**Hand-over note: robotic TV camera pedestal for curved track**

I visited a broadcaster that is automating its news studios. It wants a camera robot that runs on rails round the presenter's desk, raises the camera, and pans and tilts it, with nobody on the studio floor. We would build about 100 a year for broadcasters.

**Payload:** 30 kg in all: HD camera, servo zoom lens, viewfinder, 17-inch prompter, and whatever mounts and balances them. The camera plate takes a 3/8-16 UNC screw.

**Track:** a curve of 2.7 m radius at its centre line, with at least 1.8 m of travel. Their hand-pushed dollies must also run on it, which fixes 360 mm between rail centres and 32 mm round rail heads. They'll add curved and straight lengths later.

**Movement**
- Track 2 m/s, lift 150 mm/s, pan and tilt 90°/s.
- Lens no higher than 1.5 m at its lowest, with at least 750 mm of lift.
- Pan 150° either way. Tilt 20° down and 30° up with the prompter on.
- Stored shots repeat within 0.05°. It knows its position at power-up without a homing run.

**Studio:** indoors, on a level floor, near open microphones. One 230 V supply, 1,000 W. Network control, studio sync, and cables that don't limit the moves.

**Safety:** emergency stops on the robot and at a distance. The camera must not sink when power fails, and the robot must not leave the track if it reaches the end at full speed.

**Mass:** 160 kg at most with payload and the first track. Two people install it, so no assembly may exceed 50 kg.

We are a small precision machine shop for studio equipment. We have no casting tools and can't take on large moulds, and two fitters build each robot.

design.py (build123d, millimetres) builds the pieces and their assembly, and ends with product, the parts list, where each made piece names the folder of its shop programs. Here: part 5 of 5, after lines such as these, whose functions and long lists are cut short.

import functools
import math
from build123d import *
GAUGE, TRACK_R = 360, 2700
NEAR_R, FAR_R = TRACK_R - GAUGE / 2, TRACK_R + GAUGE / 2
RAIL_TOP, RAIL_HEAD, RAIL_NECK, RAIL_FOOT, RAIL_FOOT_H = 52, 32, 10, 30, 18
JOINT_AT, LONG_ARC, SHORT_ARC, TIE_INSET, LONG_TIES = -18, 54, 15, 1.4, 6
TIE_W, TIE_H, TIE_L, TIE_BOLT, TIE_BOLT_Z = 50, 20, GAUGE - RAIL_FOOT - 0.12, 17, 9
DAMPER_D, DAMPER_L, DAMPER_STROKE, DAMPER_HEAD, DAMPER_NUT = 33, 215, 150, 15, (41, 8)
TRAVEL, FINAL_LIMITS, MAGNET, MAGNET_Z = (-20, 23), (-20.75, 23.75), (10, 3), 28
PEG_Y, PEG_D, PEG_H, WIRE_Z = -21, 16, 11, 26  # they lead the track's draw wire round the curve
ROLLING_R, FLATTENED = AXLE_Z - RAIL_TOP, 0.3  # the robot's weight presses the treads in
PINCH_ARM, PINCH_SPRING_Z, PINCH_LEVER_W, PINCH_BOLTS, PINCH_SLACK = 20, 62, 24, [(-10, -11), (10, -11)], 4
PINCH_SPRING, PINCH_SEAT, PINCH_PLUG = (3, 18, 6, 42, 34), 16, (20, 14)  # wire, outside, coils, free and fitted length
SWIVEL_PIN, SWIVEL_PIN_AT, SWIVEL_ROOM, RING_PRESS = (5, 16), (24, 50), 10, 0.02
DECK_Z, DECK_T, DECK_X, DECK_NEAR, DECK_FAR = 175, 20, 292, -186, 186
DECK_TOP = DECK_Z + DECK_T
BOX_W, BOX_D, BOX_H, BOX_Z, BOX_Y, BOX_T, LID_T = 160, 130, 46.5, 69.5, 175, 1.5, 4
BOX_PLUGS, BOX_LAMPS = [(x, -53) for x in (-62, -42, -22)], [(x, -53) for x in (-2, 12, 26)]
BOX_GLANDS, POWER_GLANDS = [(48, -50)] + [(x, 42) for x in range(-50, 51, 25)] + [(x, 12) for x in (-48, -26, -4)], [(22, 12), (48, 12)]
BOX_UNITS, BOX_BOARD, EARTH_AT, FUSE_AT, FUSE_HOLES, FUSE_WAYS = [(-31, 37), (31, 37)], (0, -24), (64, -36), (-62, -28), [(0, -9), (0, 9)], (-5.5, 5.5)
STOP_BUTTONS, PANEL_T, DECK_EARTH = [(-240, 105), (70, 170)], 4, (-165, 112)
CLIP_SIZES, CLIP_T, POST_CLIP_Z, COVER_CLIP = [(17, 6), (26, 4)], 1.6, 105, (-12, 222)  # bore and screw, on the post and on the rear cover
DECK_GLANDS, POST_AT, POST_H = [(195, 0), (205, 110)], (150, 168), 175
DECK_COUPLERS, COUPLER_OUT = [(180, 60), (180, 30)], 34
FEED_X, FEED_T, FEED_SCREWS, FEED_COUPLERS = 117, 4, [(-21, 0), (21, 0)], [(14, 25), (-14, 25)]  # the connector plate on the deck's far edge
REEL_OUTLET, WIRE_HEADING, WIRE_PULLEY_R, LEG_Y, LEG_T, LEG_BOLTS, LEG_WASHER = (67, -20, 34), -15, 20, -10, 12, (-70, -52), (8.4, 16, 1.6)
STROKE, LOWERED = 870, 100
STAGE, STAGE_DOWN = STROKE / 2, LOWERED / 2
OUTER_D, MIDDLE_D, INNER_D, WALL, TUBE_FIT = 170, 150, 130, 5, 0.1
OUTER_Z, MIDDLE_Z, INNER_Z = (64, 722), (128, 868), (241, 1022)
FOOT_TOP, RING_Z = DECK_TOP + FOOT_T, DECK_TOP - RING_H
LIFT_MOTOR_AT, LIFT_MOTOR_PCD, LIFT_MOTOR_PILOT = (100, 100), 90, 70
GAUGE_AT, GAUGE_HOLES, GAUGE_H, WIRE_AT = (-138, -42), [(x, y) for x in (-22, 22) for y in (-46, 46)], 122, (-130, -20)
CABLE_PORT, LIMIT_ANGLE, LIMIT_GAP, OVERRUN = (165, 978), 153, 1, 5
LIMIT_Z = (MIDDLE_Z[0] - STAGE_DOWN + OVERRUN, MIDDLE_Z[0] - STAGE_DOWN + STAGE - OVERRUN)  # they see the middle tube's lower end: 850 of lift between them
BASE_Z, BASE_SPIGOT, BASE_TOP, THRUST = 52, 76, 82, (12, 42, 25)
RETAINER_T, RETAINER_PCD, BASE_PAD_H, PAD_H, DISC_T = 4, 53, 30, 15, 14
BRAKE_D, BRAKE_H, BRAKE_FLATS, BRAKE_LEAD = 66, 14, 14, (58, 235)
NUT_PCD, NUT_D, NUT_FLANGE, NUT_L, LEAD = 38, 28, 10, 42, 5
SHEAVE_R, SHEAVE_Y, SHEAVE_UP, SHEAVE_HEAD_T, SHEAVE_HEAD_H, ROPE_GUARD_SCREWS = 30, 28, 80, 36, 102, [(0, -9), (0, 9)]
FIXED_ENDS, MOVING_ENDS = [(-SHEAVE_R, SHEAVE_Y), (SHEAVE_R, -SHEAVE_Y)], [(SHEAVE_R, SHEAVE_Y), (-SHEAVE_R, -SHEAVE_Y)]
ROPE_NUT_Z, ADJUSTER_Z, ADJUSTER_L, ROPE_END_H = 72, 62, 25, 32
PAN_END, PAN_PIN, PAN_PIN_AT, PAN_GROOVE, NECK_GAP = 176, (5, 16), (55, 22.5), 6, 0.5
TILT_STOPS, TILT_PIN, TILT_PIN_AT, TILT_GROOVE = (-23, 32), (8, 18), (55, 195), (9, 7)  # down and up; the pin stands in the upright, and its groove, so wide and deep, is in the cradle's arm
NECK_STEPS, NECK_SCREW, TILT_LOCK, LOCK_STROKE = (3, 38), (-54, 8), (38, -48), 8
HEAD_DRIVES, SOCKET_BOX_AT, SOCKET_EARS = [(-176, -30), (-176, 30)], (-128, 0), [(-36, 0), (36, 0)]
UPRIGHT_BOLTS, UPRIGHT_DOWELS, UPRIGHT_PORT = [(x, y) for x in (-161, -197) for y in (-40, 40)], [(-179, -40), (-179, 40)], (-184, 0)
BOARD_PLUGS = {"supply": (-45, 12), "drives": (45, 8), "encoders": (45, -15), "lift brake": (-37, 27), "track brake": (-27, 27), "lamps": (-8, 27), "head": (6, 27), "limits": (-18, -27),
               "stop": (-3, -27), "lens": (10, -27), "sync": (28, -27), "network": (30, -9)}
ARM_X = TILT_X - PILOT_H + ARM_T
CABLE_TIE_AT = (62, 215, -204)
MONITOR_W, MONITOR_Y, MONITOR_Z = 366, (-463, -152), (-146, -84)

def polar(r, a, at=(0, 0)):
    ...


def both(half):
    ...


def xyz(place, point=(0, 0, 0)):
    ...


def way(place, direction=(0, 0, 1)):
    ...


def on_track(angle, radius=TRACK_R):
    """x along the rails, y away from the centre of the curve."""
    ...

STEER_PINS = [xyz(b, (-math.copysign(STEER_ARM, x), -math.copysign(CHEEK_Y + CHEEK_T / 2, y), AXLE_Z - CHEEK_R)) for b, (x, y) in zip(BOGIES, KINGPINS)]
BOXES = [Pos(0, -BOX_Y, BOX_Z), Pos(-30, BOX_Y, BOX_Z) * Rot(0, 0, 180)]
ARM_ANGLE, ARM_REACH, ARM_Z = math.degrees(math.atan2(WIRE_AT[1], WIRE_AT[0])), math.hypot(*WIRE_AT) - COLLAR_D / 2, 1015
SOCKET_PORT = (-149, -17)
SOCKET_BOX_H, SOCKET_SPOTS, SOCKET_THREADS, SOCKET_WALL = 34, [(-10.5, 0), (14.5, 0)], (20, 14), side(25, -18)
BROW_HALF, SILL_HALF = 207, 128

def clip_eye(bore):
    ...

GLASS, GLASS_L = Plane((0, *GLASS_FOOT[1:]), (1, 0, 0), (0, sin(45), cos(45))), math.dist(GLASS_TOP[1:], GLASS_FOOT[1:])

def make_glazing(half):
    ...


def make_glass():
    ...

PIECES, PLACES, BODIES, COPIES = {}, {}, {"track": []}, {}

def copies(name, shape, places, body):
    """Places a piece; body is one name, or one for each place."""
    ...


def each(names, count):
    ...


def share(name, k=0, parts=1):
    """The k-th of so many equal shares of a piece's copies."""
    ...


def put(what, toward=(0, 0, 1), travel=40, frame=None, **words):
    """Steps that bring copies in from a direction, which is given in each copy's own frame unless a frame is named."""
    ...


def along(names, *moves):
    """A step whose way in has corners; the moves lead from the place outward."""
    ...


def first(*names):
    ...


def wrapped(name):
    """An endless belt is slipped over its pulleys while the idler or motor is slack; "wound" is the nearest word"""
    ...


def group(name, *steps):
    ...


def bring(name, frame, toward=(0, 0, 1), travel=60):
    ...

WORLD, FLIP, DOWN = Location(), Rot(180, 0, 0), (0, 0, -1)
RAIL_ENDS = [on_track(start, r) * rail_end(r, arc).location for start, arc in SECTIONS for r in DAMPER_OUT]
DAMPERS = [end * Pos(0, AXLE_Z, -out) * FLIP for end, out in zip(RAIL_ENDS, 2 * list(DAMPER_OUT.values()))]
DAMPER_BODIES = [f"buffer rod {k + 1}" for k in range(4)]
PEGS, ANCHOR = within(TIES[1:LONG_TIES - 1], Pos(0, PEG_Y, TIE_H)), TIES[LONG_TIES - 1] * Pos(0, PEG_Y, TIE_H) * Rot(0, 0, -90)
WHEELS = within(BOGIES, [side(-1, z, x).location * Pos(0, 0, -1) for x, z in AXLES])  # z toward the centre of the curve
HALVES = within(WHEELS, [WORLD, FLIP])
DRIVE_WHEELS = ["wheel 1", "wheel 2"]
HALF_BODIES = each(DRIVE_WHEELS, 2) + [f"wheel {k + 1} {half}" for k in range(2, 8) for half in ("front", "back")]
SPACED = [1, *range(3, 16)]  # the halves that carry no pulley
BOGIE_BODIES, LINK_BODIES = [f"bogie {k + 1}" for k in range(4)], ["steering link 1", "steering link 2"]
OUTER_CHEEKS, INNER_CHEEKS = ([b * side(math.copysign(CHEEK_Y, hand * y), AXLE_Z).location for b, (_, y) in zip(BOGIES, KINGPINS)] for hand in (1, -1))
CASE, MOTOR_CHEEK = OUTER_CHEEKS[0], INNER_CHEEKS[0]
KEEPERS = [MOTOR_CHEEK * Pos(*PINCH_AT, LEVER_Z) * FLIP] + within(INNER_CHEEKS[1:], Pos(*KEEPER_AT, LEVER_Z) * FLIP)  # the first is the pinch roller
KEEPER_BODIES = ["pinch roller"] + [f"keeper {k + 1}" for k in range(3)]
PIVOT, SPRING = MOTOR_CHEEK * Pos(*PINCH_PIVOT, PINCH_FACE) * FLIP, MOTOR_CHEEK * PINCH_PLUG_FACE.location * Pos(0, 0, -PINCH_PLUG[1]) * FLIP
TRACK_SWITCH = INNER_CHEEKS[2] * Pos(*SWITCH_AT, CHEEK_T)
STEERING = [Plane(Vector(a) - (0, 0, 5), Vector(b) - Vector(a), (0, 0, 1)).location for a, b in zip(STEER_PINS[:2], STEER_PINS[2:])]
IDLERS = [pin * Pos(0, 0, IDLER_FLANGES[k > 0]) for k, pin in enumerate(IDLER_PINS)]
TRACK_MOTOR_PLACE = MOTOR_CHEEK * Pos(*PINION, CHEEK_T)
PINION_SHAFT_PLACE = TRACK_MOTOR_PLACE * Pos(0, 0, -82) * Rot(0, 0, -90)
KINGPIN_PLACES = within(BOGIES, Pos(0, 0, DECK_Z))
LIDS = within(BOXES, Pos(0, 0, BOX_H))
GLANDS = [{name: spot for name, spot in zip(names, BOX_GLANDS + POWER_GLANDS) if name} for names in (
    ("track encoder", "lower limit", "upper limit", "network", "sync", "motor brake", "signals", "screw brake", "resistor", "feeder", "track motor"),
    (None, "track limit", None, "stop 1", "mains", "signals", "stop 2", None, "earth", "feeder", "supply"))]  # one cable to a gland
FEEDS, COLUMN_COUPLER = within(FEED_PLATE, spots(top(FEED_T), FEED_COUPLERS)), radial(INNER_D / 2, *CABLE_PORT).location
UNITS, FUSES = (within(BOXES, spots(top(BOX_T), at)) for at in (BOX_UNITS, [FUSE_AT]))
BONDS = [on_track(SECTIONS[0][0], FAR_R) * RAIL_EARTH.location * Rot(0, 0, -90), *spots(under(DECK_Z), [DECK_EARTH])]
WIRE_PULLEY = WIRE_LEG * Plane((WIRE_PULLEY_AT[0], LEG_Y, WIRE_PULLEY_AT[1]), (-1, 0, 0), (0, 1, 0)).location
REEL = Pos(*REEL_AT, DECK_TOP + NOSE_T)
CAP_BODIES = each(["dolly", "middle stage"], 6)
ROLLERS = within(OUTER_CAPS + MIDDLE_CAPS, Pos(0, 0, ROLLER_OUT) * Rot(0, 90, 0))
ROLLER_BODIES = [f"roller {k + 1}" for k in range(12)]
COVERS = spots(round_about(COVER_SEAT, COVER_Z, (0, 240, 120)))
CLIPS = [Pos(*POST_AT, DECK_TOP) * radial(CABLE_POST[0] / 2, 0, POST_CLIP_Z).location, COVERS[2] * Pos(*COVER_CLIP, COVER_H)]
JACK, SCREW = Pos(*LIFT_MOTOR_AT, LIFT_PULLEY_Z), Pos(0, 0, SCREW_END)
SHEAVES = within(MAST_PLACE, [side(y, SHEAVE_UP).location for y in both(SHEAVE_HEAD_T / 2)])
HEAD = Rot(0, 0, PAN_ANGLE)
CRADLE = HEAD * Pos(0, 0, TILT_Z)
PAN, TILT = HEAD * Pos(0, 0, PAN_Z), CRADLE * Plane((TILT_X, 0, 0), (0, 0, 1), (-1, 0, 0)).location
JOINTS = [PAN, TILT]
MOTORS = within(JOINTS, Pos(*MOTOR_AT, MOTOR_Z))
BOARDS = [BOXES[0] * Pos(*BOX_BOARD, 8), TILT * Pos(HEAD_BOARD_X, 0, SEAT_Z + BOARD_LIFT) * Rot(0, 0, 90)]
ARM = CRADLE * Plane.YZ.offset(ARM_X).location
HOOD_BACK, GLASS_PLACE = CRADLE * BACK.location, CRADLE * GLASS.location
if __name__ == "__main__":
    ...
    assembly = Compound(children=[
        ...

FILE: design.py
        *copies("Brow channel", make_glazing(BROW_HALF), GLASS_PLACE * Pos(0, -GLASS_L), "cradle"),  # Brow channel
        *copies("Sill channel", make_glazing(SILL_HALF), GLASS_PLACE * FLIP, "cradle"),  # Sill channel
        *copies("Glass", make_glass(), GLASS_PLACE, "cradle"),  # Glass
    ])

    # ------------------------------------------------------------ joints

    def hinge(name, on, moves, place, **words):
        return {"name": name, "type": "hinge", "on": on, "moves": moves, "at": xyz(place), "axis": way(place), **words}

    def pairs(a, b, how):
        return [[one, other, how] for one, other in zip(*(COPIES[n] if isinstance(n, str) else n for n in (a, b)), strict=True)]

    hubs = [hub for pair in zip(COPIES["Drive hub"], COPIES["Drive back hub"]) for hub in pair] + COPIES["Flared hub"] + COPIES["Wheel hub"]
    tyres, axles = COPIES["Hollow tyre"] + COPIES["Flat tyre"], COPIES["Drive axle"] + COPIES["Axle"]
    blocks, caps = COPIES["Drive block"] + COPIES["Bogie block"], COPIES["Outer roller cap"] + COPIES["Middle roller cap"]
    strips = 2 * COPIES["Middle strip"] + 2 * COPIES["Inner strip"]
    UP, SWING = [0, 0, 1], round(math.degrees((SWIVEL_ROOM - SWIVEL_PIN[0]) / 2 / SWIVEL_PIN_AT[0]), 2)

    def rolled(angle):
        """How far the driven wheel turns while the dolly goes so far round the curve."""
        return -angle * NEAR_R / ROLLING_R

    joints = [
        hinge("track", "track", "dolly", Pos(0, -TRACK_R, RAIL_TOP) * FLIP, range=list(TRAVEL)),  # rails of any length guide it; on these it goes 2 m about the curve's centre
        *[hinge(f"swivel {k + 1}", "dolly", BOGIE_BODIES[k], KINGPIN_PLACES[k], range=list(both(SWING))) for k in range(2)],  # the rail steers them
        *[hinge(f"swivel {k + 1}", "dolly", BOGIE_BODIES[k], KINGPIN_PLACES[k]) for k in (2, 3)],  # the links steer these
        *[hinge(body, BOGIE_BODIES[k], body, STEERING[k]) for k, body in enumerate(LINK_BODIES)],
        hinge("track drive", BOGIE_BODIES[0], HALF_BODIES[0], WHEELS[0], range=sorted(map(rolled, TRAVEL))),
        *[hinge(HALF_BODIES[k], BOGIE_BODIES[k // 4], HALF_BODIES[k], WHEELS[k // 2]) for k in range(3, 16)],
        *[hinge(body, on, body, place) for body, on, place in zip(("track idler 1", "track idler 2", "lift idler"), ("bogie 1", "bogie 1", "dolly"), IDLERS)],
        hinge("track pinion", "bogie 1", "track pinion", PINION_SHAFT_PLACE * FLIP),
        hinge("pinch lever", "bogie 1", "pinch lever", PIVOT, range=[-PINCH_SLACK, 0]),
        *[hinge(body, on, body, place) for body, on, place in zip(KEEPER_BODIES, ["pinch lever"] + BOGIE_BODIES[1:], KEEPERS)],
        hinge("wire pulley", "dolly", "wire pulley", WIRE_PULLEY),
        *[{"name": body, "type": "slide", "on": "track", "moves": body, "at": xyz(place), "axis": way(place, DOWN), "range": [0, DAMPER_STROKE]} for body, place in zip(DAMPER_BODIES, DAMPERS)],
        {"name": "middle stage", "type": "slide", "on": "dolly", "moves": "middle stage", "at": [0, 0, OUTER_Z[1]], "axis": UP, "range": [-STAGE_DOWN, STAGE - STAGE_DOWN]},
        {"name": "lift", "type": "slide", "on": "dolly", "moves": "top stage", "at": [0, 0, MIDDLE_Z[1]], "axis": UP, "range": [-LOWERED, STROKE - LOWERED]},
        hinge("ball screw", "dolly", "ball screw", Pos(0, 0, BASE_TOP)),
        hinge("jackshaft", "dolly", "jackshaft", JACK),
        *[hinge(body, CAP_BODIES[k], body, ROLLERS[k]) for k, body in enumerate(ROLLER_BODIES)],
        *[hinge(f"sheave {k + 1}", "middle stage", f"sheave {k + 1}", SHEAVES[k]) for k in range(2)],
        hinge("pan", "top stage", "head", PAN, range=list(both(PAN_END))),
        hinge("tilt", "head", "cradle", TILT, range=list(TILT_STOPS)),  # down, up: this prompter and counterweight clear the head's base as far as -27 and 35
        {"name": "tilt lock", "type": "slide", "on": "cradle", "moves": "lock pin", "at": xyz(ARM, (*TILT_LOCK, 0)), "axis": way(ARM, DOWN), "range": [0, LOCK_STROKE], "holds_by": ["Tilt lock-1", "Tilt lock pin-1"]},
        *[hinge(f"{axis} input", "head", f"{axis} input", JOINTS[k]) for k, axis in enumerate(("pan", "tilt"))],
        *[hinge(f"{axis} rotor", "head", f"{axis} rotor", MOTORS[k]) for k, axis in enumerate(("pan", "tilt"))],
    ]
    couples = [
        {"follows": "track", "drive": "track drive", "ratio": 1 / rolled(1), "friction": True, "planet": True, "between": ["Near rail-1", tyres[0]]},
        *[{"follows": HALF_BODIES[k], "drive": "track drive", "ratio": 1 if k < 8 else FAR_R / NEAR_R, "friction": True, "planet": True,
           "between": [tyres[k], "Near rail-1" if k < 8 else "Far rail-1"]} for k in range(4, 16)],
        {"follows": "track pinion", "drive": "track drive", "between": ["Track pinion-1", "Wheel pulley-1"], "belt": "Track belt-1"},
        {"follows": DRIVE_WHEELS[1], "drive": "track pinion", "between": ["Wheel pulley-2", "Track pinion-1"], "belt": "Track belt-2"},
        # The power runs the other way: motor, jackshaft, belt, ball screw, middle stage, ropes, top stage. The couples start from the axis
        {"follows": "middle stage", "drive": "lift", "ratio": 0.5, "cable": True},
        {"follows": "ball screw", "drive": "middle stage", "ratio": -360 / LEAD, "between": ["Ball screw-1", "Ball nut-1"], "unit": True},
        {"follows": "jackshaft", "drive": "ball screw", "between": ["Lift pinion-1", "Lift pulley-1"], "belt": "Lift belt-1"},
        *[{"follows": body, "drive": "middle stage", "friction": True, "between": [f"Roller outer-{k + 1}", strips[k]]} for k, body in enumerate(ROLLER_BODIES)],
        *[{"follows": f"{axis} input", "drive": axis, "ratio": ratio, "between": [f"Reducer input-{k}", f"Reducer output-{k}"], "unit": True} for k, axis, ratio in ((1, "pan", 100), (2, "tilt", -100))],
        *[{"follows": f"{axis} rotor", "drive": f"{axis} input", "between": [f"Head pinion-{k}", f"Head pulley-{k}"], "belt": f"Head belt-{k}"} for k, axis in ((1, "pan"), (2, "tilt"))],
    ]
    # Every screw, set screw and plain nut on the bogies, drives, column and head is set with medium-strength thread locker.
    joins = [
        *pairs("Rail coupler", ["Near rail-1", "Far rail-1"], "glue"),
        *pairs("Limit magnet", 2 * ["Far rail-1"], "glue"),
        *pairs(tyres, hubs, "overmould"),
        *pairs("Wheel bearing outer", each(hubs, 2), "press"),
        *pairs("Kingpin", blocks, "press"),
        *pairs("Swivel pin", blocks, "press"),
        *pairs("Kingpin bearing outer", 8 * ["Deck-1"], "press"),
        *pairs("Idler inner", COPIES["Long idler pin"] + COPIES["Short idler pin"], "glue"),  # retaining compound
        *pairs(["Pinion key-1", "Jackshaft key-1", "Ball screw key-1"], ["Pinion shaft-1", "Jackshaft-1", "Ball screw-1"], "press"),
        *pairs("Pinion bearing inner", "Pinion shaft", "press"),
        *pairs("Board standoff", each(COPIES["Box tray"], 4), "press"),
        *pairs("Foot dowel", 2 * ["Deck-1"], "press"),
        *pairs("Middle strip", 3 * ["Middle tube-1"], "glue"),
        *pairs("Inner strip", 3 * ["Inner tube-1"], "glue"),
        *pairs("Roller inner", "Roller pin", "press"),
        *pairs("Jackshaft bearing outer", "Column base", "press"),
        *pairs("Jackshaft bearing inner", "Jackshaft", "press"),
        *pairs("Hood side", 2 * ["Hood roof-1"], "glue"),
        *pairs(2 * ["Glass-1"] + ["Brow bar-1", "Sill bar-1"], 2 * ["Brow channel-1", "Sill channel-1"], "glue"),
        *pairs("Foot ring", "Outer tube", "glue"),  # retaining compound takes up the play that the screws leave
        *pairs("Wiper insert", each(COPIES["Outer wiper"] + COPIES["Middle wiper"], 2), "press"),  # pressed in hot
        *pairs("Thrust bearing inner", "Ball screw", "press"),
        *pairs("Pan stop pin", "Head plate", "press"),
        *pairs("Tilt stop pin", "Upright", "press"),
        *pairs("Upright dowel", 2 * ["Head housing-1"], "press"),
        *pairs("Shelf dowel", 2 * ["Cradle arm-1"], "press"),
        *pairs("Post dowel", 2 * ["Prompter bracket-1"], "press"),
    ]

    # ------------------------------------------------------------ order of assembly

    def races(name, k, toward=UP, travel=40):
        return put([f"{name} outer-{k}", f"{name} inner-{k}"], toward, travel)

    def wheel(k):
        driven, steps = k < 2, []
        for half in (2 * k, 2 * k + 1):
            tyre = [{"put": [tyres[half]], "in_place": "poured"}]  # moulded over its hub
            steps += group(f"half {half + 1}", first(hubs[half]), tyre, races("Wheel bearing", 2 * half + 1), races("Wheel bearing", 2 * half + 2))
        spacers = [f"Wheel spacer-{SPACED.index(half) + 1}" for half in (2 * k, 2 * k + 1) if half in SPACED] + share("Pulley spacer", k, 2) * driven
        pulley = put(share("Wheel pulley", k, 2)) + put(share("Wheel pulley screw", k, 2), travel=50) if driven else []
        return steps + group(f"wheel {k + 1}", first(axles[k]), *(bring(f"half {half + 1}", HALVES[half]) for half in (2 * k, 2 * k + 1)), pulley, put(spacers))

    def bogie(k):
        wheels = [step for j in (2 * k, 2 * k + 1) for step in bring(f"wheel {j + 1}", OUTER_CHEEKS[k], travel=90)]
        follower = put([f"Keeper stud-{k + 1}", f"Keeper roller-{k + 1}"])
        if k:
            sides = (group(f"inner cheek {k}", first(f"Inner cheek-{k}"), put(f"Keeper spacer-{k}", DOWN), follower, put(f"Keeper nut-{k}"), put("Track limit switch") * (k == 2))
                     + bring(f"inner cheek {k}", INNER_CHEEKS[k]) + put(f"Cheek screw-{k + 3}") + wheels + put(f"Bogie cheek-{k}") + put(f"Cheek screw-{k}"))
        else:
            idlers = [step for j, pin in ((1, "Long idler pin"), (2, "Short idler pin")) for step in group(f"track idler {j}", first(pin), races("Idler", j)) + bring(f"track idler {j}", CASE, DOWN)]
            sides = (bring("track motor", MOTOR_CHEEK, travel=100) + put("Motor cheek screw") + wheels + put("Belt cover") + wrapped("Track belt-1") + wrapped("Track belt-2")
                     + group("belt case", first("Belt case"), idlers, put(COPIES["Idler washer"][:2]), put("Track idler screw"))
                     + bring("belt case", CASE) + put("Belt case screw", travel=50)
                     + group("pinch roller", first("Pinch bracket"), put("Pinch lever", DOWN), put("Pinch pivot"), follower)
                     + bring("pinch roller", MOTOR_CHEEK) + put("Pinch bracket screw"))
        return wheel(2 * k) + wheel(2 * k + 1) + group(f"bogie {k + 1}", first(blocks[k]), put(f"Kingpin-{k + 1}", DOWN, 130), put(f"Swivel pin-{k + 1}"), sides, put(share("Axle screw", k, 4)))

    def end_stop(k):
        nuts = share("Buffer nut", k, 4)
        return (group(f"end stop {k + 1}", first(f"End buffer-{k + 1}", f"Buffer rod-{k + 1}"), put(nuts[0], DOWN, DAMPER_L), put(f"Buffer plate-{k + 1}", travel=DAMPER_L), put(nuts[1], travel=DAMPER_L))
                + bring(f"end stop {k + 1}", RAIL_ENDS[k]))

    def box(k):
        inside = put("Control board-1") + put(COPIES["Dolly drive"] + COPIES["Dolly fuse"]) if k == 0 else put("Mains filter") + put(["Safety relay-1", "Contactor-1", "Head fuse-1"])
        fittings = [copy for name in ("Box plug", "Mains plug", "Power plug", "Green lamp", "Red lamp", "Box gland", "Blanking plug", "Power gland") for copy in COPIES[name]
                    if PLACES[copy].position.Y * BOXES[k].position.Y > 0]
        return group(f"box {k + 1}", first(f"Box tray-{k + 1}"), put(share("Board standoff", k, 2), DOWN), inside, put(share("Board screw", k, 3)), put(share("Module screw", k, 2) + share("Fuse screw", k, 2)),
                     *(put(f"Earth {part}-{k + 1}", travel=50) for part in ("stud", "lug", "nut")), put(share("Box spacer", k, 2), travel=60), put(share("Tray screw", k, 2)),
                     put(f"Box lid-{k + 1}"), put(share("Box hanger", k, 2)), put(fittings))

    def roller(k):
        return (group(f"roller {k + 1}", first(f"Roller pin-{k + 1}"), put([f"Roller outer-{k + 1}", f"Roller inner-{k + 1}"]))
                + bring(f"roller {k + 1}", PLACES[caps[k]]) + put(caps[k]) + put(share("Short cap screw", k, 12) + share("Long cap screw" if k < 6 else "Medium cap screw", k % 6, 6))
                + put(share("Roller set screw", k, 12)))

    def wiper(k):
        name = (COPIES["Outer wiper"] + COPIES["Middle wiper"])[k]
        return group(f"wiper {k + 1}", first(name), put(share("Wiper insert", k, 6))) + bring(f"wiper {k + 1}", WORLD) + put(share("Wiper screw", k, 6))

    def head_joint(k):
        reducer = [f"Reducer {part}-{k + 1}" for part in ("housing", "output", "input")]
        return (group(f"reducer {k + 1}", first(*reducer), put(f"Head pulley-{k + 1}"), put(f"Pulley screw-{k + 3}"))
                + group(f"head motor {k + 1}", first(f"Motor plate-{k + 1}"), put([f"Head motor-{k + 1}", f"Head motor shaft-{k + 1}"]), put(share("Head motor screw", k, 2)),
                        put(f"Head pinion-{k + 1}"), put(f"Pulley screw-{k + 1}"))
                + bring(f"reducer {k + 1}", JOINTS[k], travel=90) + put(share("Reducer screw", k, 2)) + put(share("Motor spacer", k, 2), travel=70)
                + bring(f"head motor {k + 1}", JOINTS[k], travel=90) + put(share("Motor plate screw", k, 2)) + wrapped(f"Head belt-{k + 1}")
                + put(f"Cable bridge-{k + 1}", travel=70) + put(share("Bridge screw", k, 2), travel=60) + put(f"Cable tube-{k + 1}", DOWN, 70))

    track = (first("Near rail") + put(COPIES["Tie"][:LONG_TIES], (0, 1, 0)) + put("Far rail", travel=60) + put(COPIES["Tie screw"][:4 * LONG_TIES], travel=50) + put("Rail coupler", DOWN)
             + group("short section", first("Short near rail"), put(COPIES["Tie"][LONG_TIES:], (0, 1, 0)), put("Short far rail", travel=60), put(COPIES["Tie screw"][4 * LONG_TIES:], travel=50))
             + bring("short section", on_track(JOINT_AT), (-1, 0, 0), 25) + put("Track link") + put("Link screw") + put("Limit magnet") + put("Wire peg") + put("Peg screw")
             + put(["Wire eyelet-1", "Bonding lug-1"]) + put(COPIES["Eyelet screw"][:2]))
    dolly = (group("track motor", first("Motor cheek"), put(["Track motor-1", "Track motor shaft-1"], travel=50), put("Gearbox screw"), put("Pinion shaft", DOWN), put("Socket screw-1"),
                   put("Pinion key"), put("Track pinion", DOWN), put("Pinion screw-1"), races("Pinion bearing", 1, DOWN))
             + [step for k in range(4) for step in bogie(k)] + box(0) + box(1)
             + group("dolly", first("Deck"), *(races("Kingpin bearing", k, DOWN) for k in range(1, 9, 2)), put("Foot dowel"), put("Cable post"), put("Post screw"), put("Rod end screw-3"), put("Post clip"), put("Post clip screw"),
                     put(["Power supply-1", "Braking resistor-1"], DOWN), put("Supply screw"), put("Bonding lug-2"), put("Eyelet screw-3"), put("Stop button", travel=50), put("Button nut", travel=50), put("Deck gland"),
                     put("Network coupler", travel=50), put("Sync coupler", travel=50), put("Connector plate"), put("Connector plate screw"), put("Triax coupler"), put("Prompter coupler"),
                     group("wire leg", first("Wire leg"), put(["Wire pulley hub-1", "Wire pulley-1"]), put("Wire pulley screw"), put("Wire pulley washer"), put("Wire pulley nut")), bring("wire leg", WORLD, DOWN), put("Leg screw"),
                     bring("box 1", WORLD, DOWN), bring("box 2", WORLD, DOWN), put("Box screw"),
                     *(bring(f"bogie {k + 1}", WORLD, DOWN, 70) for k in range(4)), put("Kingpin spacer", travel=50), *(races("Kingpin bearing", k, DOWN) for k in range(2, 9, 2)), put("Pivot cap"), put("Pivot nut"),
                     put("Steering link", DOWN), put("Steering pin"),
                     put("Nose guard", UP, 120, WORLD), put("Track encoder"), put(share("Encoder screw", 0, 2)))
             # The dolly is rolled on from the end of the rails; then the plug loads the pinch roller's spring, and the end stops go on.
             + [{"put": ["@dolly"], "turn": {"at": [0, -TRACK_R, 0], "axis": UP, "angle": SHORT_ARC - JOINT_AT + 12}, "from": UP, "travel": 60}]
             + put("Pinch spring", DOWN, 60) + put("Pinch plug") + [step for k in range(4) for step in end_stop(k)] + put("Buffer plate screw") + put("Buffer plate bolt"))
    lift = (group("inner tube", first("Inner tube"), put("Inner strip"))
            + group("middle tube", first("Middle tube"), put("Middle strip"), *map(wiper, range(3, 6)))
            + group("stages", first("Ball screw", "Ball nut"), put("Nut plate", travel=480), put("Ball nut screw"), put("Stop washer"), put("Stop screw"), put("Lift pad"),
                    put("Mast rod"), put("Mast foot screw"), put("Rope plate", travel=420), put("Rope end"), put("Sheave head"), put("Mast head screw"),
                    *(put([f"Sheave hub-{k}", f"Sheave-{k}"]) for k in (1, 2)), put("Sheave screw"), put("Rope guard"), put("Rope guard screw"),
                    bring("inner tube", WORLD, travel=540), put(share("Tube screw", 2, 3)), bring("middle tube", WORLD, travel=910), put(share("Tube screw", 1, 3)),
                    *map(roller, range(6, 12)), put("Collar", travel=180), put("Collar screw"), put("Column coupler"))
            + group("lift idler", first("Short idler pin-2"), races("Idler", 3))
            # The ropes are led through their adjusters as the base goes on, and get their nipples then.
            + group("column base", first("Column base"), races("Thrust bearing", 1), put("Retainer"), put(["Screw brake-1", "Screw brake rotor-1"]), put("Retainer screw"), put("Base pad"), put("Rope nut"), put("Rope adjuster", travel=50),
                    races("Jackshaft bearing", 1), bring("lift idler", WORLD, DOWN), put("Idler washer-3"), put("Lift idler screw"))
            + [step for k in range(2) for step in group(f"handle {k + 1}", first(f"Handle cover-{k + 1}"), put(f"Handle-{k + 1}"), put(share("Handle screw", k, 2)))]
            + group("lift", first("Outer tube"), put("Foot ring", DOWN, 140), put("Ring screw"), put("Foot plate", travel=540), put("Ring bolt"), *map(wiper, range(3)),
                    bring("stages", WORLD, travel=700), bring("column base", WORLD, DOWN, 70), put(share("Tube screw", 0, 3)),
                    put("Jackshaft", travel=180), along(["Lift motor-1", "Lift motor shaft-1"], (0, 0, 45), (*LIFT_MOTOR_AT, 0)), put("Lift motor screw"), put("Socket screw-2"), *map(roller, range(6)),
                    bring("handle 1", COVERS[0]), bring("handle 2", COVERS[1]), put("Slot cover"), put("Cover screw"), put("Cable clip"), put("Clip screw"),
                    put("Jackshaft key", travel=20), along(["Ball screw key-1"], (3, 0, 0), (0, 0, -30)), put(["Lift pinion-1", "Lift pulley-1"], DOWN), put("Pinion screw-2"), put("End washer"), put("End screw"),
                    wrapped("Lift belt-1"), put("Belt guard", DOWN), put("Guard screw"),
                    put(["Strut body-1", "Strut rod-1"]), put("Strut spacer", UP, 40, WORLD), put("Strut screw"), put("Lift encoder"), put(share("Encoder screw", 1, 2)))
            + bring("lift", WORLD, travel=180) + put("Foot bolt") + put("Limit switch", travel=12))
    head = (group("upright", first("Upright"), put("Tilt stop pin", DOWN), head_joint(1), put("Board pillar", travel=70), put("Control board-2", travel=60), put(share("Board screw", 2, 3)), put("Upright lid"), put("Lid screw"))
            + group("head housing", first("Head housing"), put("Side screw"), put("Side plug"), put("Upright dowel"), bring("upright", WORLD), put("Upright bolt"))
            + group("socket box", first("Socket box"), put(["Network socket-1", "Sync socket-1"]), along(["Network nut-1", "Sync nut-1"], way(HEAD, (0, -14, 0)), (0, 0, 50)))
            + group("head", first("Head plate"), put("Pan stop pin", DOWN), head_joint(0), put("Head drive"), put("Head drive screw"), bring("head housing", WORLD), put("Housing screw"), put("Head lid"), put("Head lid screw"),
                    bring("socket box", WORLD, DOWN), put("Socket box screw"), put("Neck", DOWN), put(share("Output screw", 0, 2)), put("Top plate", DOWN), put("Neck bolt"), put("Neck screw"))
            + bring("head", WORLD) + put("Top plate screw") + put("Arm stud") + put("Wire arm") + put("Wire screw")
            + group("cradle", first("Cradle arm"), put(["Tilt lock-1", "Tilt lock pin-1"]), put("Shelf dowel"), put("Cradle shelf", (1, 0, 0)), put("Shelf bolt"))
            + bring("cradle", CRADLE, (1, 0, 0)) + put(share("Output screw", 1, 2)))
    forward = (0, -1, 0)
    payload = (group("camera", first("Camera"), put("Wedge plate", DOWN), put("Wedge screw"), put("Lens"), put("Viewfinder"), put("Viewfinder screw"))
               + group("camera mount", first("Balance plate"), put("Front riser"), put("Rear riser"), put("Counterweight", DOWN), put("Weight knob", travel=42), put("Weight end knob"), bring("camera", WORLD),
                       put("Camera screw", travel=80), put("Riser screw", travel=80))
               + bring("camera mount", WORLD, travel=200) + put("Balance screw")
               + group("hood", first("Hood roof"), put("Hood side-1", DOWN), put("Hood side-2"))
               + group("glass", first("Glass"), put(["Brow channel-1", "Sill channel-1"], forward, 20), put("Brow bar", forward, 20, GLASS_PLACE), put("Sill bar", (0, 1, 0), 20, GLASS_PLACE))
               + group("bracket", first("Prompter bracket"), put("Post dowel"), put("Monitor rod"), put("Rod screw"), put(COPIES["Rod end screw"][:2]), put("Hood post-1", DOWN), put("Hood post-2"),
                       put("Post knob", travel=42), put("Hood back", travel=70), put("Hood post screw"), bring("hood", WORLD, travel=320), put("Hood screw"), put("Hood nut", travel=10),
                       bring("glass", CRADLE, forward, 420), put("Sill screw"), put("Hood lug"), put("Lug screw"))
               + bring("bracket", CRADLE, forward, 110) + put("Bracket bolt")
               + group("monitor", first("Monitor"), put("Rod clamp", DOWN), put("Clamp screw"))
               + bring("monitor", CRADLE, forward, 300) + put("Clamp knob") + [{"put": ["Cable tie-1"], "in_place": "tied"}])

    # ------------------------------------------------------------ cables

    def cable(d, finish, *legs):
        """Each leg is a body, a frame and points in that frame."""
        points = [(body, Vector(xyz(frame, p))) for body, frame, *some in legs for p in some]
        ways = [((b - here).normalized() + (here - a).normalized()) if a != here != b else b - a
                for (_, a), (_, here), (_, b) in zip(points[:1] + points, points, points[1:] + points[-1:])]
        return {"d": d, "finish": finish, "through": [[body, list(p), list(w.normalized())] for (body, p), w in zip(points, ways)]}

    def lead(d, *points, finish="black rubber"):
        return cable(d, finish, ("dolly", WORLD, *points))

    def rope(k):
        over = [(SHEAVE_R, -20, 10), *[(*polar(SHEAVE_R, a), 10) for a in (0, 45, 90, 135, 180)], (-SHEAVE_R, -20, 10)]
        return cable(2.5, "steel", ("dolly", WORLD, (*FIXED_ENDS[1 - k], ADJUSTER_Z + ADJUSTER_L)), ("middle stage", SHEAVES[k], *over), ("top stage", WORLD, (*MOVING_ENDS[1 - k], INNER_Z[0] + DISC_T + ROPE_END_H)))

    def gland(box, name):
        """Up through a gland of a box."""
        return [xyz(LIDS[box], (*GLANDS[box][name], z)) for z in (-7, LID_T + 22 + 3 * (GLANDS[box][name] in POWER_GLANDS))]

    def plug(box, k):
        return [xyz(LIDS[box], (*BOX_PLUGS[k], LID_T + z)) for z in (47, 53)]

    def outward(place, start=COUPLER_OUT):
        """Away from a coupler's outer plug; from its inner one if start is negative."""
        return [xyz(place, (0, 0, start + math.copysign(z, start))) for z in (0, 6)]

    def through_deck(k):
        return [(*DECK_GLANDS[k], z) for z in (DECK_Z - 2, DECK_TOP + 26)]

    def pad(board, name, aside=0):
        """Up from a plug of a control board."""
        return [xyz(BOARDS[board], (BOARD_PLUGS[name][0] + aside, BOARD_PLUGS[name][1], z)) for z in (4, 16)]

    def terminal(unit, x=0):
        return [xyz(UNITS[unit], (x, -15, z)) for z in (27, 33)]

    def under_lid(box, spot, aside=0):
        x, y = GLANDS[box].get(spot, spot)
        return [xyz(LIDS[box], (x + aside, y, z)) for z in (-7, -13)]

    def filter_terminal(x):
        return [xyz(BOXES[1], (x, BOX_BOARD[1] - 16 - out, 22)) for out in (0, 7)]

    def earth(box):
        return [xyz(PLACES[f"Earth lug-{box + 1}"], (0, -11, z)) for z in (4, 18)]

    def fuse(box, k, y):
        return [xyz(FUSES[box], (FUSE_WAYS[k], y, z)) for z in (12, 26)]

    def bond(k):
        return [xyz(BONDS[k], (0, y, 3)) for y in (-14, -26)]

    def wire(start, end, finish="black rubber", d=2):
        """In a box, where it runs between the units and the lid."""
        a, b = Vector(start[-1]), Vector(end[-1])
        across = [(p.X, p.Y, BOX_Z + 37) for p in (a + (b - a) * t for t in (0.25, 0.75)) if (b - a).length > 40]
        return lead(d, *start, *across, *end[::-1], finish=finish)

    def power(start, end):
        """2.5 mm2."""
        return wire(start, end, d=3)

    def through_clip(k, aside=(0, 0)):
        """Upward through a clip's eye."""
        x, z = clip_eye(CLIP_SIZES[k][0])
        return [xyz(CLIPS[k], (x + aside[0], y, z + aside[1])) for y in both(20)]

    def in_head(d, *legs, finish="black rubber"):
        return cable(d, finish, *(("head", *leg) for leg in legs))

    def on_cradle(d, *points, finish="black rubber"):
        return cable(d, finish, ("cradle", CRADLE, *points))

    def beside(points, y, z=0):
        return [(p[0], p[1] + y, p[2] + z) for p in points]

    # The sleeve is clipped to the rear cover, and hangs in a loop and in folds up to the inner tube's coupler: 1,220 long, of which the top of the stroke takes 1,070.
    FOLDS = [(*polar(6, 120 * k, (-122 - 4.2 * k, 29)), 946 - 24 * k) for k in range(13)]
    LOOP = [(-150, 95, 560), (-146, 128, 400), (-126, 152, 335), (-104, 160, 400), (-100, 152, 700), (-84, 122, 748)]
    FLOOR = [(200, 238, 220), (210, 330, 70), (235, 410, 11), (335, 405, 11), (480, 426, 11)]

    BUNDLE = {"mains": (5.2, -15), "remote stop": (5.9, -77), "network": (5.8, -132), "triax": (4.9, 159), "prompter": (4.9, 69), "sync": (1.6, -98)}  # as they fill the clip on the post

    def trailing(name):
        """One of the six cables that the clip on the post grips, from above it to the floor."""
        u, v = polar(*BUNDLE[name])
        eye = through_clip(0, (u, v))[::-1]
        return [(eye[0][0] - 14, eye[0][1] - 2, eye[0][2] + 28), *eye, *[(x + 1.3 * v, y + 1.3 * u, z + v) for x, y, z in FLOOR]]

    def port(y, *points):
        """Radius and height from the column's coupler, for one of its three cables."""
        return beside([(*polar(r, CABLE_PORT[0]), CABLE_PORT[1] + z) for r, z in points], 0.6 * y, -2.3 if y else 4.6)

    def up_the_sleeve(y):
        return [("dolly", WORLD, *through_clip(1, (y, 0)), *beside(LOOP[::-1], y)), ("top stage", WORLD, *beside(FOLDS[::-1], y), *port(y, (INNER_D / 2 + COUPLER_OUT, 0)))]

    def up_the_column(y):
        """A loop in the inner tube takes the pan's twist; then through the cable tube, and over the bridge."""
        return [("top stage", WORLD, *port(y, (37, 0), (22, -8), (18, -40), (22, -100), (-4, -128), (-30, -100), (-24, -30)), (2, y, INNER_Z[1])),
                ("head", PAN, *beside([(2, 0, 20), (2, 0, 46), (-3.5, 0, 60), (-17, 0, 66), (-110, 0, 64)], y))]

    def into_upright(y):
        return [("head", PAN, *beside([(-150, 0, 62), (-178, 0, 68), (UPRIGHT_PORT[0], 0, 90)], y))]

    def through_tilt(y):
        return [("head", TILT, *beside([(-180, 0, 54), (-130, 0, 66), (-20, 0, 66), (-3, 0, 60), (2, 0, 46), (2, 0, 20)], y)), ("cradle", CRADLE, (ARM_X, y, 2))]

    def through_tie(k):
        """Forward through the tie on the camera's three cables."""
        u, v = polar(3.5 + 0.5 * k, (90, 215, 320)[k], CABLE_TIE_AT[::2])
        return [(u, CABLE_TIE_AT[1] + y, v) for y in (10, -10)]

    # Supply rails
    #   230 V, 5 A: trailing lead, inlet plug and fused filter in the far box, power supply under the deck. Each box, the deck and the track have an earth lug of their own.
    #   48 V, limited to 21 A, in 2.5 mm2 (good for 25 A): power supply to the far box. At full speed the track takes up to 400 W, the lift 150 W, pan and tilt 130 W each. It parts into
    #     the drive bus, through the contactor: a feeder of 3 x 2.5 mm2 to the near box, and there a 15 A fuse each to the track and the lift drive (12 A, 25 A peak);
    #       a 10 A fuse in the far box, and 1.5 mm2 up the column, to the pan and tilt drives (6 A, 10 A peak each);
    #     the logic bus, through a 3 A fuse in the far box, in 0.5 mm2: safety relay, brakes, and both boards with their limit switches and lamps.
    #   24 V, 0.4 A: a converter on each control board, for its encoder plug: the two draw-wire encoders on the dolly, the pan drive's logic in the head.
    #   5 V, 0.5 A and 3.3 V, 0.2 A: converters on each control board.
    # Commands: network coupler, near board, and from there one CAN line to the dolly's drives and encoders, and through the signal cable, the far box and the column to the head's board and drives.
    # Stop: the two buttons, the remote stop and the track's limit switch lie in two loops into the safety relay. Its instant contact tells the near board to halt,
    #   and the drives brake the robot; 1.5 s later its delayed contacts drop the contactor and the feed of all three brakes. Loss of mains closes the brakes at once.
    # Lift motor (10 A, 25 A peak): first dolly drive, 26 A plug; its encoder: second plug. Its brake (0.25 A) and the screw's (0.2 A) share an output of the near board.
    # Track motor (10 A, 25 A peak): second dolly drive; its brake (0.25 A), in the same lead: the board's second brake output; its encoder shares the track encoder's cable.
    # Braking resistor: the second dolly drive's chopper, on the bus behind the contactor. Lift encoder: first plug; track encoder: outer gland; both on the CAN line.
    # The lift stops when its draw wire and its motor's encoder part by 2 mm: a slack rope, or a broken belt.
    # Lift limit switches and the studio's sync: the near board's inputs. Lamps: its other outputs. The far box's lamps show the safety relay's state.
    # Pan and tilt motors with their encoders: one lead each to the head drives. The drive bus ends at these; the head board takes only the logic bus.
    # Lens servos (RS-422), and the network and sync sockets that serve the head on its own: the head board. Camera and prompter have their own feeds in the trailing bundle.
    # Every trailing cable ends in a plug on the dolly, and the head's cables part at the column's coupler.
    cables = [
        rope(0), rope(1),
        cable(0.8, "steel", ("dolly", WORLD, (*WIRE_AT, FOOT_TOP + GAUGE_H + 10)), ("top stage", WORLD, (*WIRE_AT, ARM_Z - 17.5))),  # the lift's draw wire
        cable(0.8, "steel", ("dolly", REEL, REEL_OUTLET), ("dolly", WIRE_PULLEY, (WIRE_PULLEY_R, 30, 10), *[(*polar(WIRE_PULLEY_R, a), 10) for a in (0, -30, -60, -90)], (-30, -WIRE_PULLEY_R, 10)),
              *[("track", peg, *[(x, PEG_D / 2 + 0.6, WIRE_Z - TIE_H) for x in both(1)]) for peg in PEGS[2:]], ("track", ANCHOR, (0, -14, 3))),  # the track's draw wire

        lead(6.5, *plug(1, 0), (56, 226, 236), (124, 204, 330), *trailing("mains")),
        lead(5, *plug(1, 1), (40, 216, 240), (120, 192, 342), *trailing("remote stop")),
        lead(5, *outward(PLACES["Network coupler-1"]), (178, 90, 300), (170, 150, 358), *trailing("network")[1:]),
        lead(4, *outward(PLACES["Sync coupler-1"]), (172, 70, 310), (166, 150, 368), *trailing("sync")[1:]),
        lead(7, *outward(FEEDS[0]), (106, 254, 240), (118, 222, 322), *trailing("triax"), finish="#a8452a plastic"),
        lead(7, *outward(FEEDS[1]), (132, 256, 240), (130, 230, 324), *trailing("prompter")),
        cable(3, "green-yellow plastic", ("track", WORLD, *bond(0), trailing("mains")[-1])),  # the track's earth

        # under the deck
        lead(5, *gland(0, "network"), (6, -126, 158), (44, -112, 162), (76, -96, 158), (124, -50, 152), (172, 40, 148), *outward(PLACES["Network coupler-1"], -DECK_T - 12)[::-1]),
        lead(4, *gland(0, "sync"), (30, -127, 152), (52, -112, 152), (82, -94, 150), (132, -48, 146), (166, 12, 144), *outward(PLACES["Sync coupler-1"], -DECK_T - 12)[::-1]),
        lead(3, *gland(1, "earth"), (-34, 152, 166), (-70, 147, 170), (-110, 147, 170), (-140, 146, 168), *bond(1)[::-1], finish="green-yellow plastic"),
        lead(6.5, *gland(1, "mains"), (-60, 122, 158), (-84, 102, 156), (-126, 80, 154), (-150, 60, 152)),
        lead(8.5, *gland(1, "supply"), (-84, 156, 162), (-108, 142, 160), (-150, 110, 152), (-180, 76, 150), (-184, 60, 150)),
        lead(8.5, *gland(1, "feeder"), (-46, 156, 158), (-20, 148, 160), (24, 148, 159), (54, 136, 152), (70, 100, 140), (92, 56, 134), (112, 0, 132), (104, -70, 138), (86, -124, 152),
             (66, -144, 160), (38, -150, 162), (25, -159, 158), *gland(0, "feeder")[::-1]),
        lead(6.5, *gland(1, "signals"), (-82, 124, 154), (-86, 104, 146), (-96, 76, 130), (-106, 0, 122), (-108, -70, 126), (-90, -128, 150), (-62, -150, 158), *gland(0, "signals")[::-1]),  # logic bus, stop and CAN
        lead(3, *gland(1, "stop 1"), (-36, 124, 162), (-70, 112, 168), (-112, 104, 166), (-150, 96, 166), (-190, 100, 150), (-222, 104, 138), (*STOP_BUTTONS[0], DECK_TOP - 40)),
        lead(3, *gland(1, "stop 2"), (24, 162, 156), (44, 162, 148), (60, 168, 138), (*STOP_BUTTONS[1], DECK_TOP - 40)),
        cable(3, "black rubber", ("dolly", WORLD, *gland(1, "track limit"), (30, 136, 168), (70, 138, 168), (130, 132, 150), (200, 106, 100)), ("bogie 3", TRACK_SWITCH, (-6, 34, 48), (0, 8, 40), (0, 0, 30), (0, 0, 24))),
        lead(3, *gland(0, "lower limit"), (-54, -124, 154), (-70, -100, 146), (-112, -66, 110), (-130, 0, 100), (-128, 56, 86), *[(*polar(r, LIMIT_ANGLE), LIMIT_Z[0]) for r in (122, 108)]),
        lead(3, *gland(0, "upper limit"), (-32, -124, 160), (-66, -98, 156), (-98, -66, 144), (-108, 0, 142), (-114, 100, 140), (-124, 188, 156),
             (-124, 206, 190), (-118, 166, 222), (-108, 90, 330), (-120, 62, 480), *[(*polar(r, LIMIT_ANGLE), LIMIT_Z[1]) for r in (120, 109)]),
        lead(6, *gland(0, "resistor"), (2, -156, 160), (24, -146, 170), (70, -138, 170), (130, -70, 166), (216, 46, 164), (240, 60, 164)),
        lead(4, *gland(0, "motor brake"), (54, -126, 156), (60, -104, 166), (140, -44, 158), (200, 50, 154), (204, 90, 152), *through_deck(1), (240, 114, 262), (222, 112, 325), (180, 110, 300), (158, 110, 284), (149, 110, 299)),

        lead(3, *gland(0, "screw brake"), (-32, -154, 156), (-38, -140, 160), (-38, -112, 150), (-42, -98, 110), (-50, -82, 56), (-44, -66, 43),
             *[(*polar(*BRAKE_LEAD), z) for z in (BASE_Z, BASE_TOP + 2)], (*polar(BRAKE_D / 2, BRAKE_LEAD[1]), BASE_TOP + RETAINER_T + BRAKE_H / 2)),
        cable(8.5, "black rubber", ("dolly", WORLD, *gland(0, "track motor"), (56, -164, 158), (84, -158, 152), (120, -110, 146), (150, -76, 130)), ("bogie 1", TRACK_MOTOR_PLACE, (45, -36, 135), (12, -36, 135))),

        # over the deck
        cable(4, "black rubber", ("bogie 1", TRACK_MOTOR_PLACE, (27, 0, 207), (48, 4, 204)), ("dolly", WORLD, *through_deck(0), (204, 14, 300), (236, 32, 332), (258, 38, 305))),
        lead(5, *plug(0, 0), (-82, -230, 235), (-110, -208, 286), (-134, -146, 260), (-138, -96, 247)),  # lift encoder
        lead(5, *plug(0, 1), (-19, -200, 229), (15, -150, 296), (58, -88, 360), (90, -10, 428), (100, 55, 432), (128, 104, 410), (149, 108, 363)),  # lift motor's encoder
        lead(7.5, *plug(0, 2), (-8, -225, 194), (42, -216, 208), (139, -167, 206), (190, -90, 204), (168, -10, 218), (152, 66, 246), (149, 90, 284), (149, 90, 299)),  # lift motor
        lead(5, *gland(0, "track encoder"), (53, -224, 183), (72, -212, 226), (165, -133, 262), (232, -64, 312), (256, -10, 334), (258, 28, 324), (258, 34, 305)),  # track encoder

        # inside the near box
        *[wire(under_lid(0, spot), pad(0, name)) for spot, name in (("signals", "supply"), ("signals", "stop"), ("signals", "head"), ("lower limit", "limits"), ("upper limit", "limits"), ("network", "network"),
                                                                    ("sync", "sync"), ("motor brake", "lift brake"), ("screw brake", "lift brake"), ("track motor", "track brake"),
                                                                    ("track encoder", "encoders"), (BOX_PLUGS[0], "encoders"))],
        *[power(under_lid(0, "feeder"), fuse(0, unit, 12)) for unit in (0, 1)], *[power(fuse(0, unit, -12), terminal(unit, -20)) for unit in (0, 1)],
        *[power(under_lid(0, spot), terminal(unit, x)) for spot, unit, x in (("feeder", 0, -14), ("feeder", 1, -14), (BOX_PLUGS[2], 0, 4), ("resistor", 1, 4), ("track motor", 1, 16))],
        *[wire(under_lid(0, spot), terminal(unit, -6)) for spot, unit in ((BOX_PLUGS[1], 0), ("track encoder", 1))],
        *[wire(pad(0, "drives"), terminal(unit, 10)) for unit in (0, 1)],
        *[wire(under_lid(0, spot, aside), pad(0, "lamps", pin)) for spot, colour in zip(BOX_LAMPS, (5, 2.5, 5)) for aside, pin in ((-1.5, 0), (1.5, colour))],
        wire(under_lid(0, "feeder"), earth(0), "green-yellow plastic", 3),
        # inside the far box
        wire(under_lid(1, BOX_PLUGS[0], -2), filter_terminal(-30), "brown plastic"), wire(under_lid(1, BOX_PLUGS[0], 2), filter_terminal(-22), "blue plastic"),
        wire(filter_terminal(14), under_lid(1, "mains", -1), "brown plastic"), wire(filter_terminal(6), under_lid(1, "mains", 1), "blue plastic"),
        wire(under_lid(1, BOX_PLUGS[0]), earth(1), "green-yellow plastic"), wire(filter_terminal(36), earth(1), "green-yellow plastic"),
        *[wire(earth(1), under_lid(1, name), "green-yellow plastic") for name in ("mains", "earth", "feeder")],
        power(under_lid(1, "supply", -2), terminal(3, -16)), power(terminal(3, -6), under_lid(1, "feeder", -2)), power(under_lid(1, "supply", 2), under_lid(1, "feeder", 2)),
        power(terminal(3, 2), fuse(1, 0, 12)), power(fuse(1, 0, -12), under_lid(1, BOX_PLUGS[2], -3)), power(under_lid(1, "supply", 2), under_lid(1, BOX_PLUGS[2], 3)),
        power(under_lid(1, "supply", -2), fuse(1, 1, 12)), wire(fuse(1, 1, -12), terminal(2, 16)), wire(under_lid(1, "supply", 2), terminal(2, 20)),
        *[wire(under_lid(1, spot), terminal(2, x)) for spot, x in (("signals", 18), (BOX_PLUGS[2], 13), (BOX_PLUGS[1], -10), ("track limit", -16), ("stop 1", 4), ("stop 2", -4))],
        wire(under_lid(1, "signals"), under_lid(1, BOX_PLUGS[2])),  # CAN, on to the head
        wire(terminal(2, 10), terminal(3, 12)),
        *[wire(under_lid(1, spot, aside), terminal(2, 8 * aside)) for spot in BOX_LAMPS for aside in (-1.5, 1.5)],

        cable(26, "black rubber", ("dolly", WORLD, *through_clip(1), *LOOP[::-1]), ("top stage", WORLD, *FOLDS[::-1], (-108, 29, 970))),  # the sleeve
        cable(7, "black rubber", ("dolly", WORLD, *plug(1, 2), (-14, 190, 260), (-44, 122, 480)), *up_the_sleeve(-7)),  # both buses and CAN
        cable(7, "#a8452a plastic", ("dolly", WORLD, *outward(FEEDS[0], -FEED_T - 22), (102, 154, 240), (94, 156, 385), (40, 122, 475), (-40, 112, 580)), *up_the_sleeve(0)),  # camera triax
        cable(7, "black rubber", ("dolly", WORLD, *outward(FEEDS[1], -FEED_T - 22), (126, 154, 240), (40, 170, 350), (-20, 130, 490), (-60, 108, 590)), *up_the_sleeve(7)),  # prompter

        # from the column's coupler into the head
        cable(7, "black rubber", *up_the_column(-7), ("head", PAN, (-132, -9, 65), (-150, -24, 64), (-160, -36, 56), (-161, -38, 45))),  # both buses and CAN
        in_head(4, (PAN, (-161, -20, 45), (-161, -14, 58), (-161, 34, 58), (-161, 40, 45))),  # the drive bus, on to the tilt drive
        in_head(3, (PAN, (-161, -28, 45), (-166, -22, 60), (-184, -8, 76)), (TILT, (-214, -12, 46)), (WORLD, *pad(1, "supply")[::-1])),  # the logic bus, on to the head board
        in_head(3, (PAN, (-161, -33, 45), (-168, -24, 62), (-187, -8, 76)), (TILT, (-214, -8, 50)), (WORLD, *pad(1, "head")[::-1])),  # CAN, likewise
        cable(7, "#a8452a plastic", *up_the_column(0), *into_upright(0), *through_tilt(-4),
              ("cradle", CRADLE, (-98, -14, -4), (-90, -50, -36), (-90, -76, -100), (-60, -78, -150), (20, -76, -166), (66, -40, -172), (72, 12, -179), (72, 102, -195), *through_tie(0)[::-1],
               (52, 335, -165), (40, 368, -90), (30, 352, -26))),  # camera triax
        cable(7, "black rubber", *up_the_column(7), *into_upright(7), *through_tilt(4), ("cradle", CRADLE, (-100, 2, -14), (-102, -36, -60), (-98, -84, -104), (-96, MONITOR_Y[1], -112))),  # prompter
        cable(4, "black rubber", ("head", WORLD, *pad(1, "lens")), ("head", TILT, (-150, 10, 60), (-126, 10, 64), (-30, 10, 63), (-10, 3, 62), (-4, 0, 46), (-4, 0, 20)),
              ("cradle", CRADLE, (ARM_X, 0, -4), (-104, -14, 14), (-102, -36, 46), (-88, -44, 60))),  # lens
        *[in_head(4, (WORLD, *pad(1, name)), (TILT, (-208, 14 + 3 * hand, 46)), (PAN, (-177, 3 * hand, 90), (-177, 5 * hand, 66), (-190, 30 * hand, 42))) for hand, name in ((1, "drives"), (-1, "encoders"))],  # logic and CAN to the head drives
        in_head(4, (PAN, (-156, -32, 40), (-147, -32, 34), (-136, -26, 27))),  # pan motor
        in_head(4, (PAN, (-161, 30, 45), (-176, 16, 54), (-191, 3, 78)), (TILT, (-216, 3, 54), (-160, 6, 46), (-151, 8, 36), (-145, 8, 30))),  # tilt motor
        *[in_head(3, (PAN, (SOCKET_BOX_AT[0] - x, 13, -14), *beside([(-138, -8, -16), (*SOCKET_PORT, 0), (*SOCKET_PORT, 30), (-152, -16, 50), (-170, -10, 58), (-191, -4, 76)], y)),
                  (TILT, (-216, y - 4, 53)), (WORLD, *pad(1, name)[::-1])) for (x, _), y, name in zip(SOCKET_SPOTS, both(1.6), ("network", "sync"))],
        on_cradle(6, (-24, 352, -26), (0, 372, -100), (40, 310, -185), *through_tie(1), (70, 60, -200), (84, -50, -168), (92, -106, -138), (92, MONITOR_Y[1], -124)),  # video to the monitor
        on_cradle(3, (2, 360, -3), (2, 348, -90), (30, 305, -175), *through_tie(2), (80, 60, -190), (92, -50, -160), (102, -106, -128), (104, MONITOR_Y[1], -110), finish="#3f8f6a plastic"),  # tally
        on_cradle(5, (24, 250, 205), (24, 160, 206), (24, 90, 222), (22, 20, 232), (30, -24, 208), (35, -34, 168), (34, -10, 150)),  # viewfinder
        on_cradle(3, (-104, -420, MONITOR_Z[0]), (-92, -416, -168), (-20, -408, -184), (80, -401, -176), (104, -396, MONITOR_Z[0])),  # cue light
    ]

    product = {
        "name": "Rail-guided studio camera robot with telescopic lift, pan-tilt head and prompter",
        "yearly": 100,
        "pieces": PIECES,
        "bodies": BODIES,
        "joins": joins,
        "joints": joints,
        "couples": couples,
        "loops": [{"between": [link, far], "at": at, "axis": UP} for link, far, at in zip(LINK_BODIES, BOGIE_BODIES[2:], STEER_PINS[2:])],
        "springs": [{"copy": "Pinch spring-1", "from": ["bogie 1", xyz(SPRING)], "to": ["pinch lever", xyz(SPRING, (0, 0, PINCH_SPRING[4]))]}],
        "stops": [*[{"joint": f"swivel {k}", "at": angle, "between": [f"Swivel pin-{k}", "Deck-1"]} for k in (1, 2) for angle in both(SWING)],
                  {"joint": "pinch lever", "at": 0, "between": ["Keeper roller-1", "Near rail-1"]},
                  *[{"joint": body, "at": at, "between": [f"Buffer rod-{k}", f"End buffer-{k}"]} for k, body in enumerate(DAMPER_BODIES, 1) for at in (0, DAMPER_STROKE)],
                  *[{"joint": "pan", "at": angle, "between": ["Pan stop pin-1", "Neck-1"]} for angle in both(PAN_END)],
                  *[{"joint": "tilt", "at": angle, "between": ["Tilt stop pin-1", "Cradle arm-1"]} for angle in TILT_STOPS],
                  *[{"joint": "tilt lock", "at": at, "between": ["Tilt lock pin-1", "Tilt lock-1"]} for at in (0, LOCK_STROKE)],
                  {"joint": "middle stage", "at": -STAGE_DOWN, "between": ["Nut plate-1", "Base pad-1"]},
                  {"joint": "middle stage", "at": STAGE - STAGE_DOWN, "between": ["Ball nut-1", "Stop washer-1"]},
                  {"joint": "lift", "at": -LOWERED, "between": ["Rope plate-1", "Lift pad-1"]},
                  {"joint": "lift", "at": STROKE - LOWERED, "between": ["Rope plate-1", "Sheave head-1"]}],
        "drives": [
            # 1.27 N m x 8 x 0.9 on 86 mm treads is 213 N along the near rail, and 2 m/s on straight track at 3,550 rpm.
            # The two wheels carry 250 N of weight and 500 N from the pinch roller. With the lift up, 1 m/s2 takes 145 N off them, and 1.4 m/s on this curve 144 N:
            # 461 N are left, which grip with 370 N against the 125 N needed. Above that they slip, which spares the belts.
            # Raised, the robot would lean on its keeper rollers from 1.55 m/s2 sideways; the controller holds it to 1.4 m/s on this curve.
            # The motor's brake holds 250 N at the rail and stops it from 2 m/s in 0.9 m. Each pair of dampers takes 300 J, against 250 J at full speed.
            {"joint": "track drive", "by": ["Track motor-1", "Track motor shaft-1"], "rated": 9.1, "peak": 22, "speed": 2665, "brake": True},
            # 1.27 N m x 3 x 0.85 on a 5 mm lead is 4,070 N at the nut; the ropes halve the force and double the travel; 150 mm/s at 2,700 rpm
            {"joint": "lift", "by": ["Lift motor-1", "Lift motor shaft-1"], "rated": 2000, "peak": 4000, "speed": 150, "brake": True},
            # (0.7 N m x 2, less 0.8 for the reducer's seals and grease) x 100 x 0.7; 90 degrees a second at 3,000 rpm
            {"joint": "pan", "by": ["Head motor-1", "Head motor shaft-1"], "rated": 42, "peak": 110, "speed": 90},
            {"joint": "tilt", "by": ["Head motor-2", "Head motor shaft-2"], "rated": 42, "peak": 110, "speed": 90}],
        "tools": [{"on": "Balance plate-1", "at": xyz(CRADLE), "payload_kg": 30}],
        "cables": cables,
        "order": track + dolly + lift + head + payload,
        "show": [{"move": {"track drive": rolled(-18), "pan": 25}, "seconds": 1.5},
                 {"move": {"track drive": rolled(5), "lift": 700, "pan": -40, "tilt": -18}, "seconds": 3},
                 {"move": {"lift": -80, "pan": 30, "tilt": 20}, "seconds": 2},
                 {"move": {"track drive": 0, "lift": 0, "pan": 0, "tilt": 0}, "seconds": 1.5}],
        "stands": False,  # the ties are screwed to the studio's floor
        "mounted": COPIES["Tie"],
        "spec": {"grams": 145000, "volts": 230, "watts": 1000},
    }
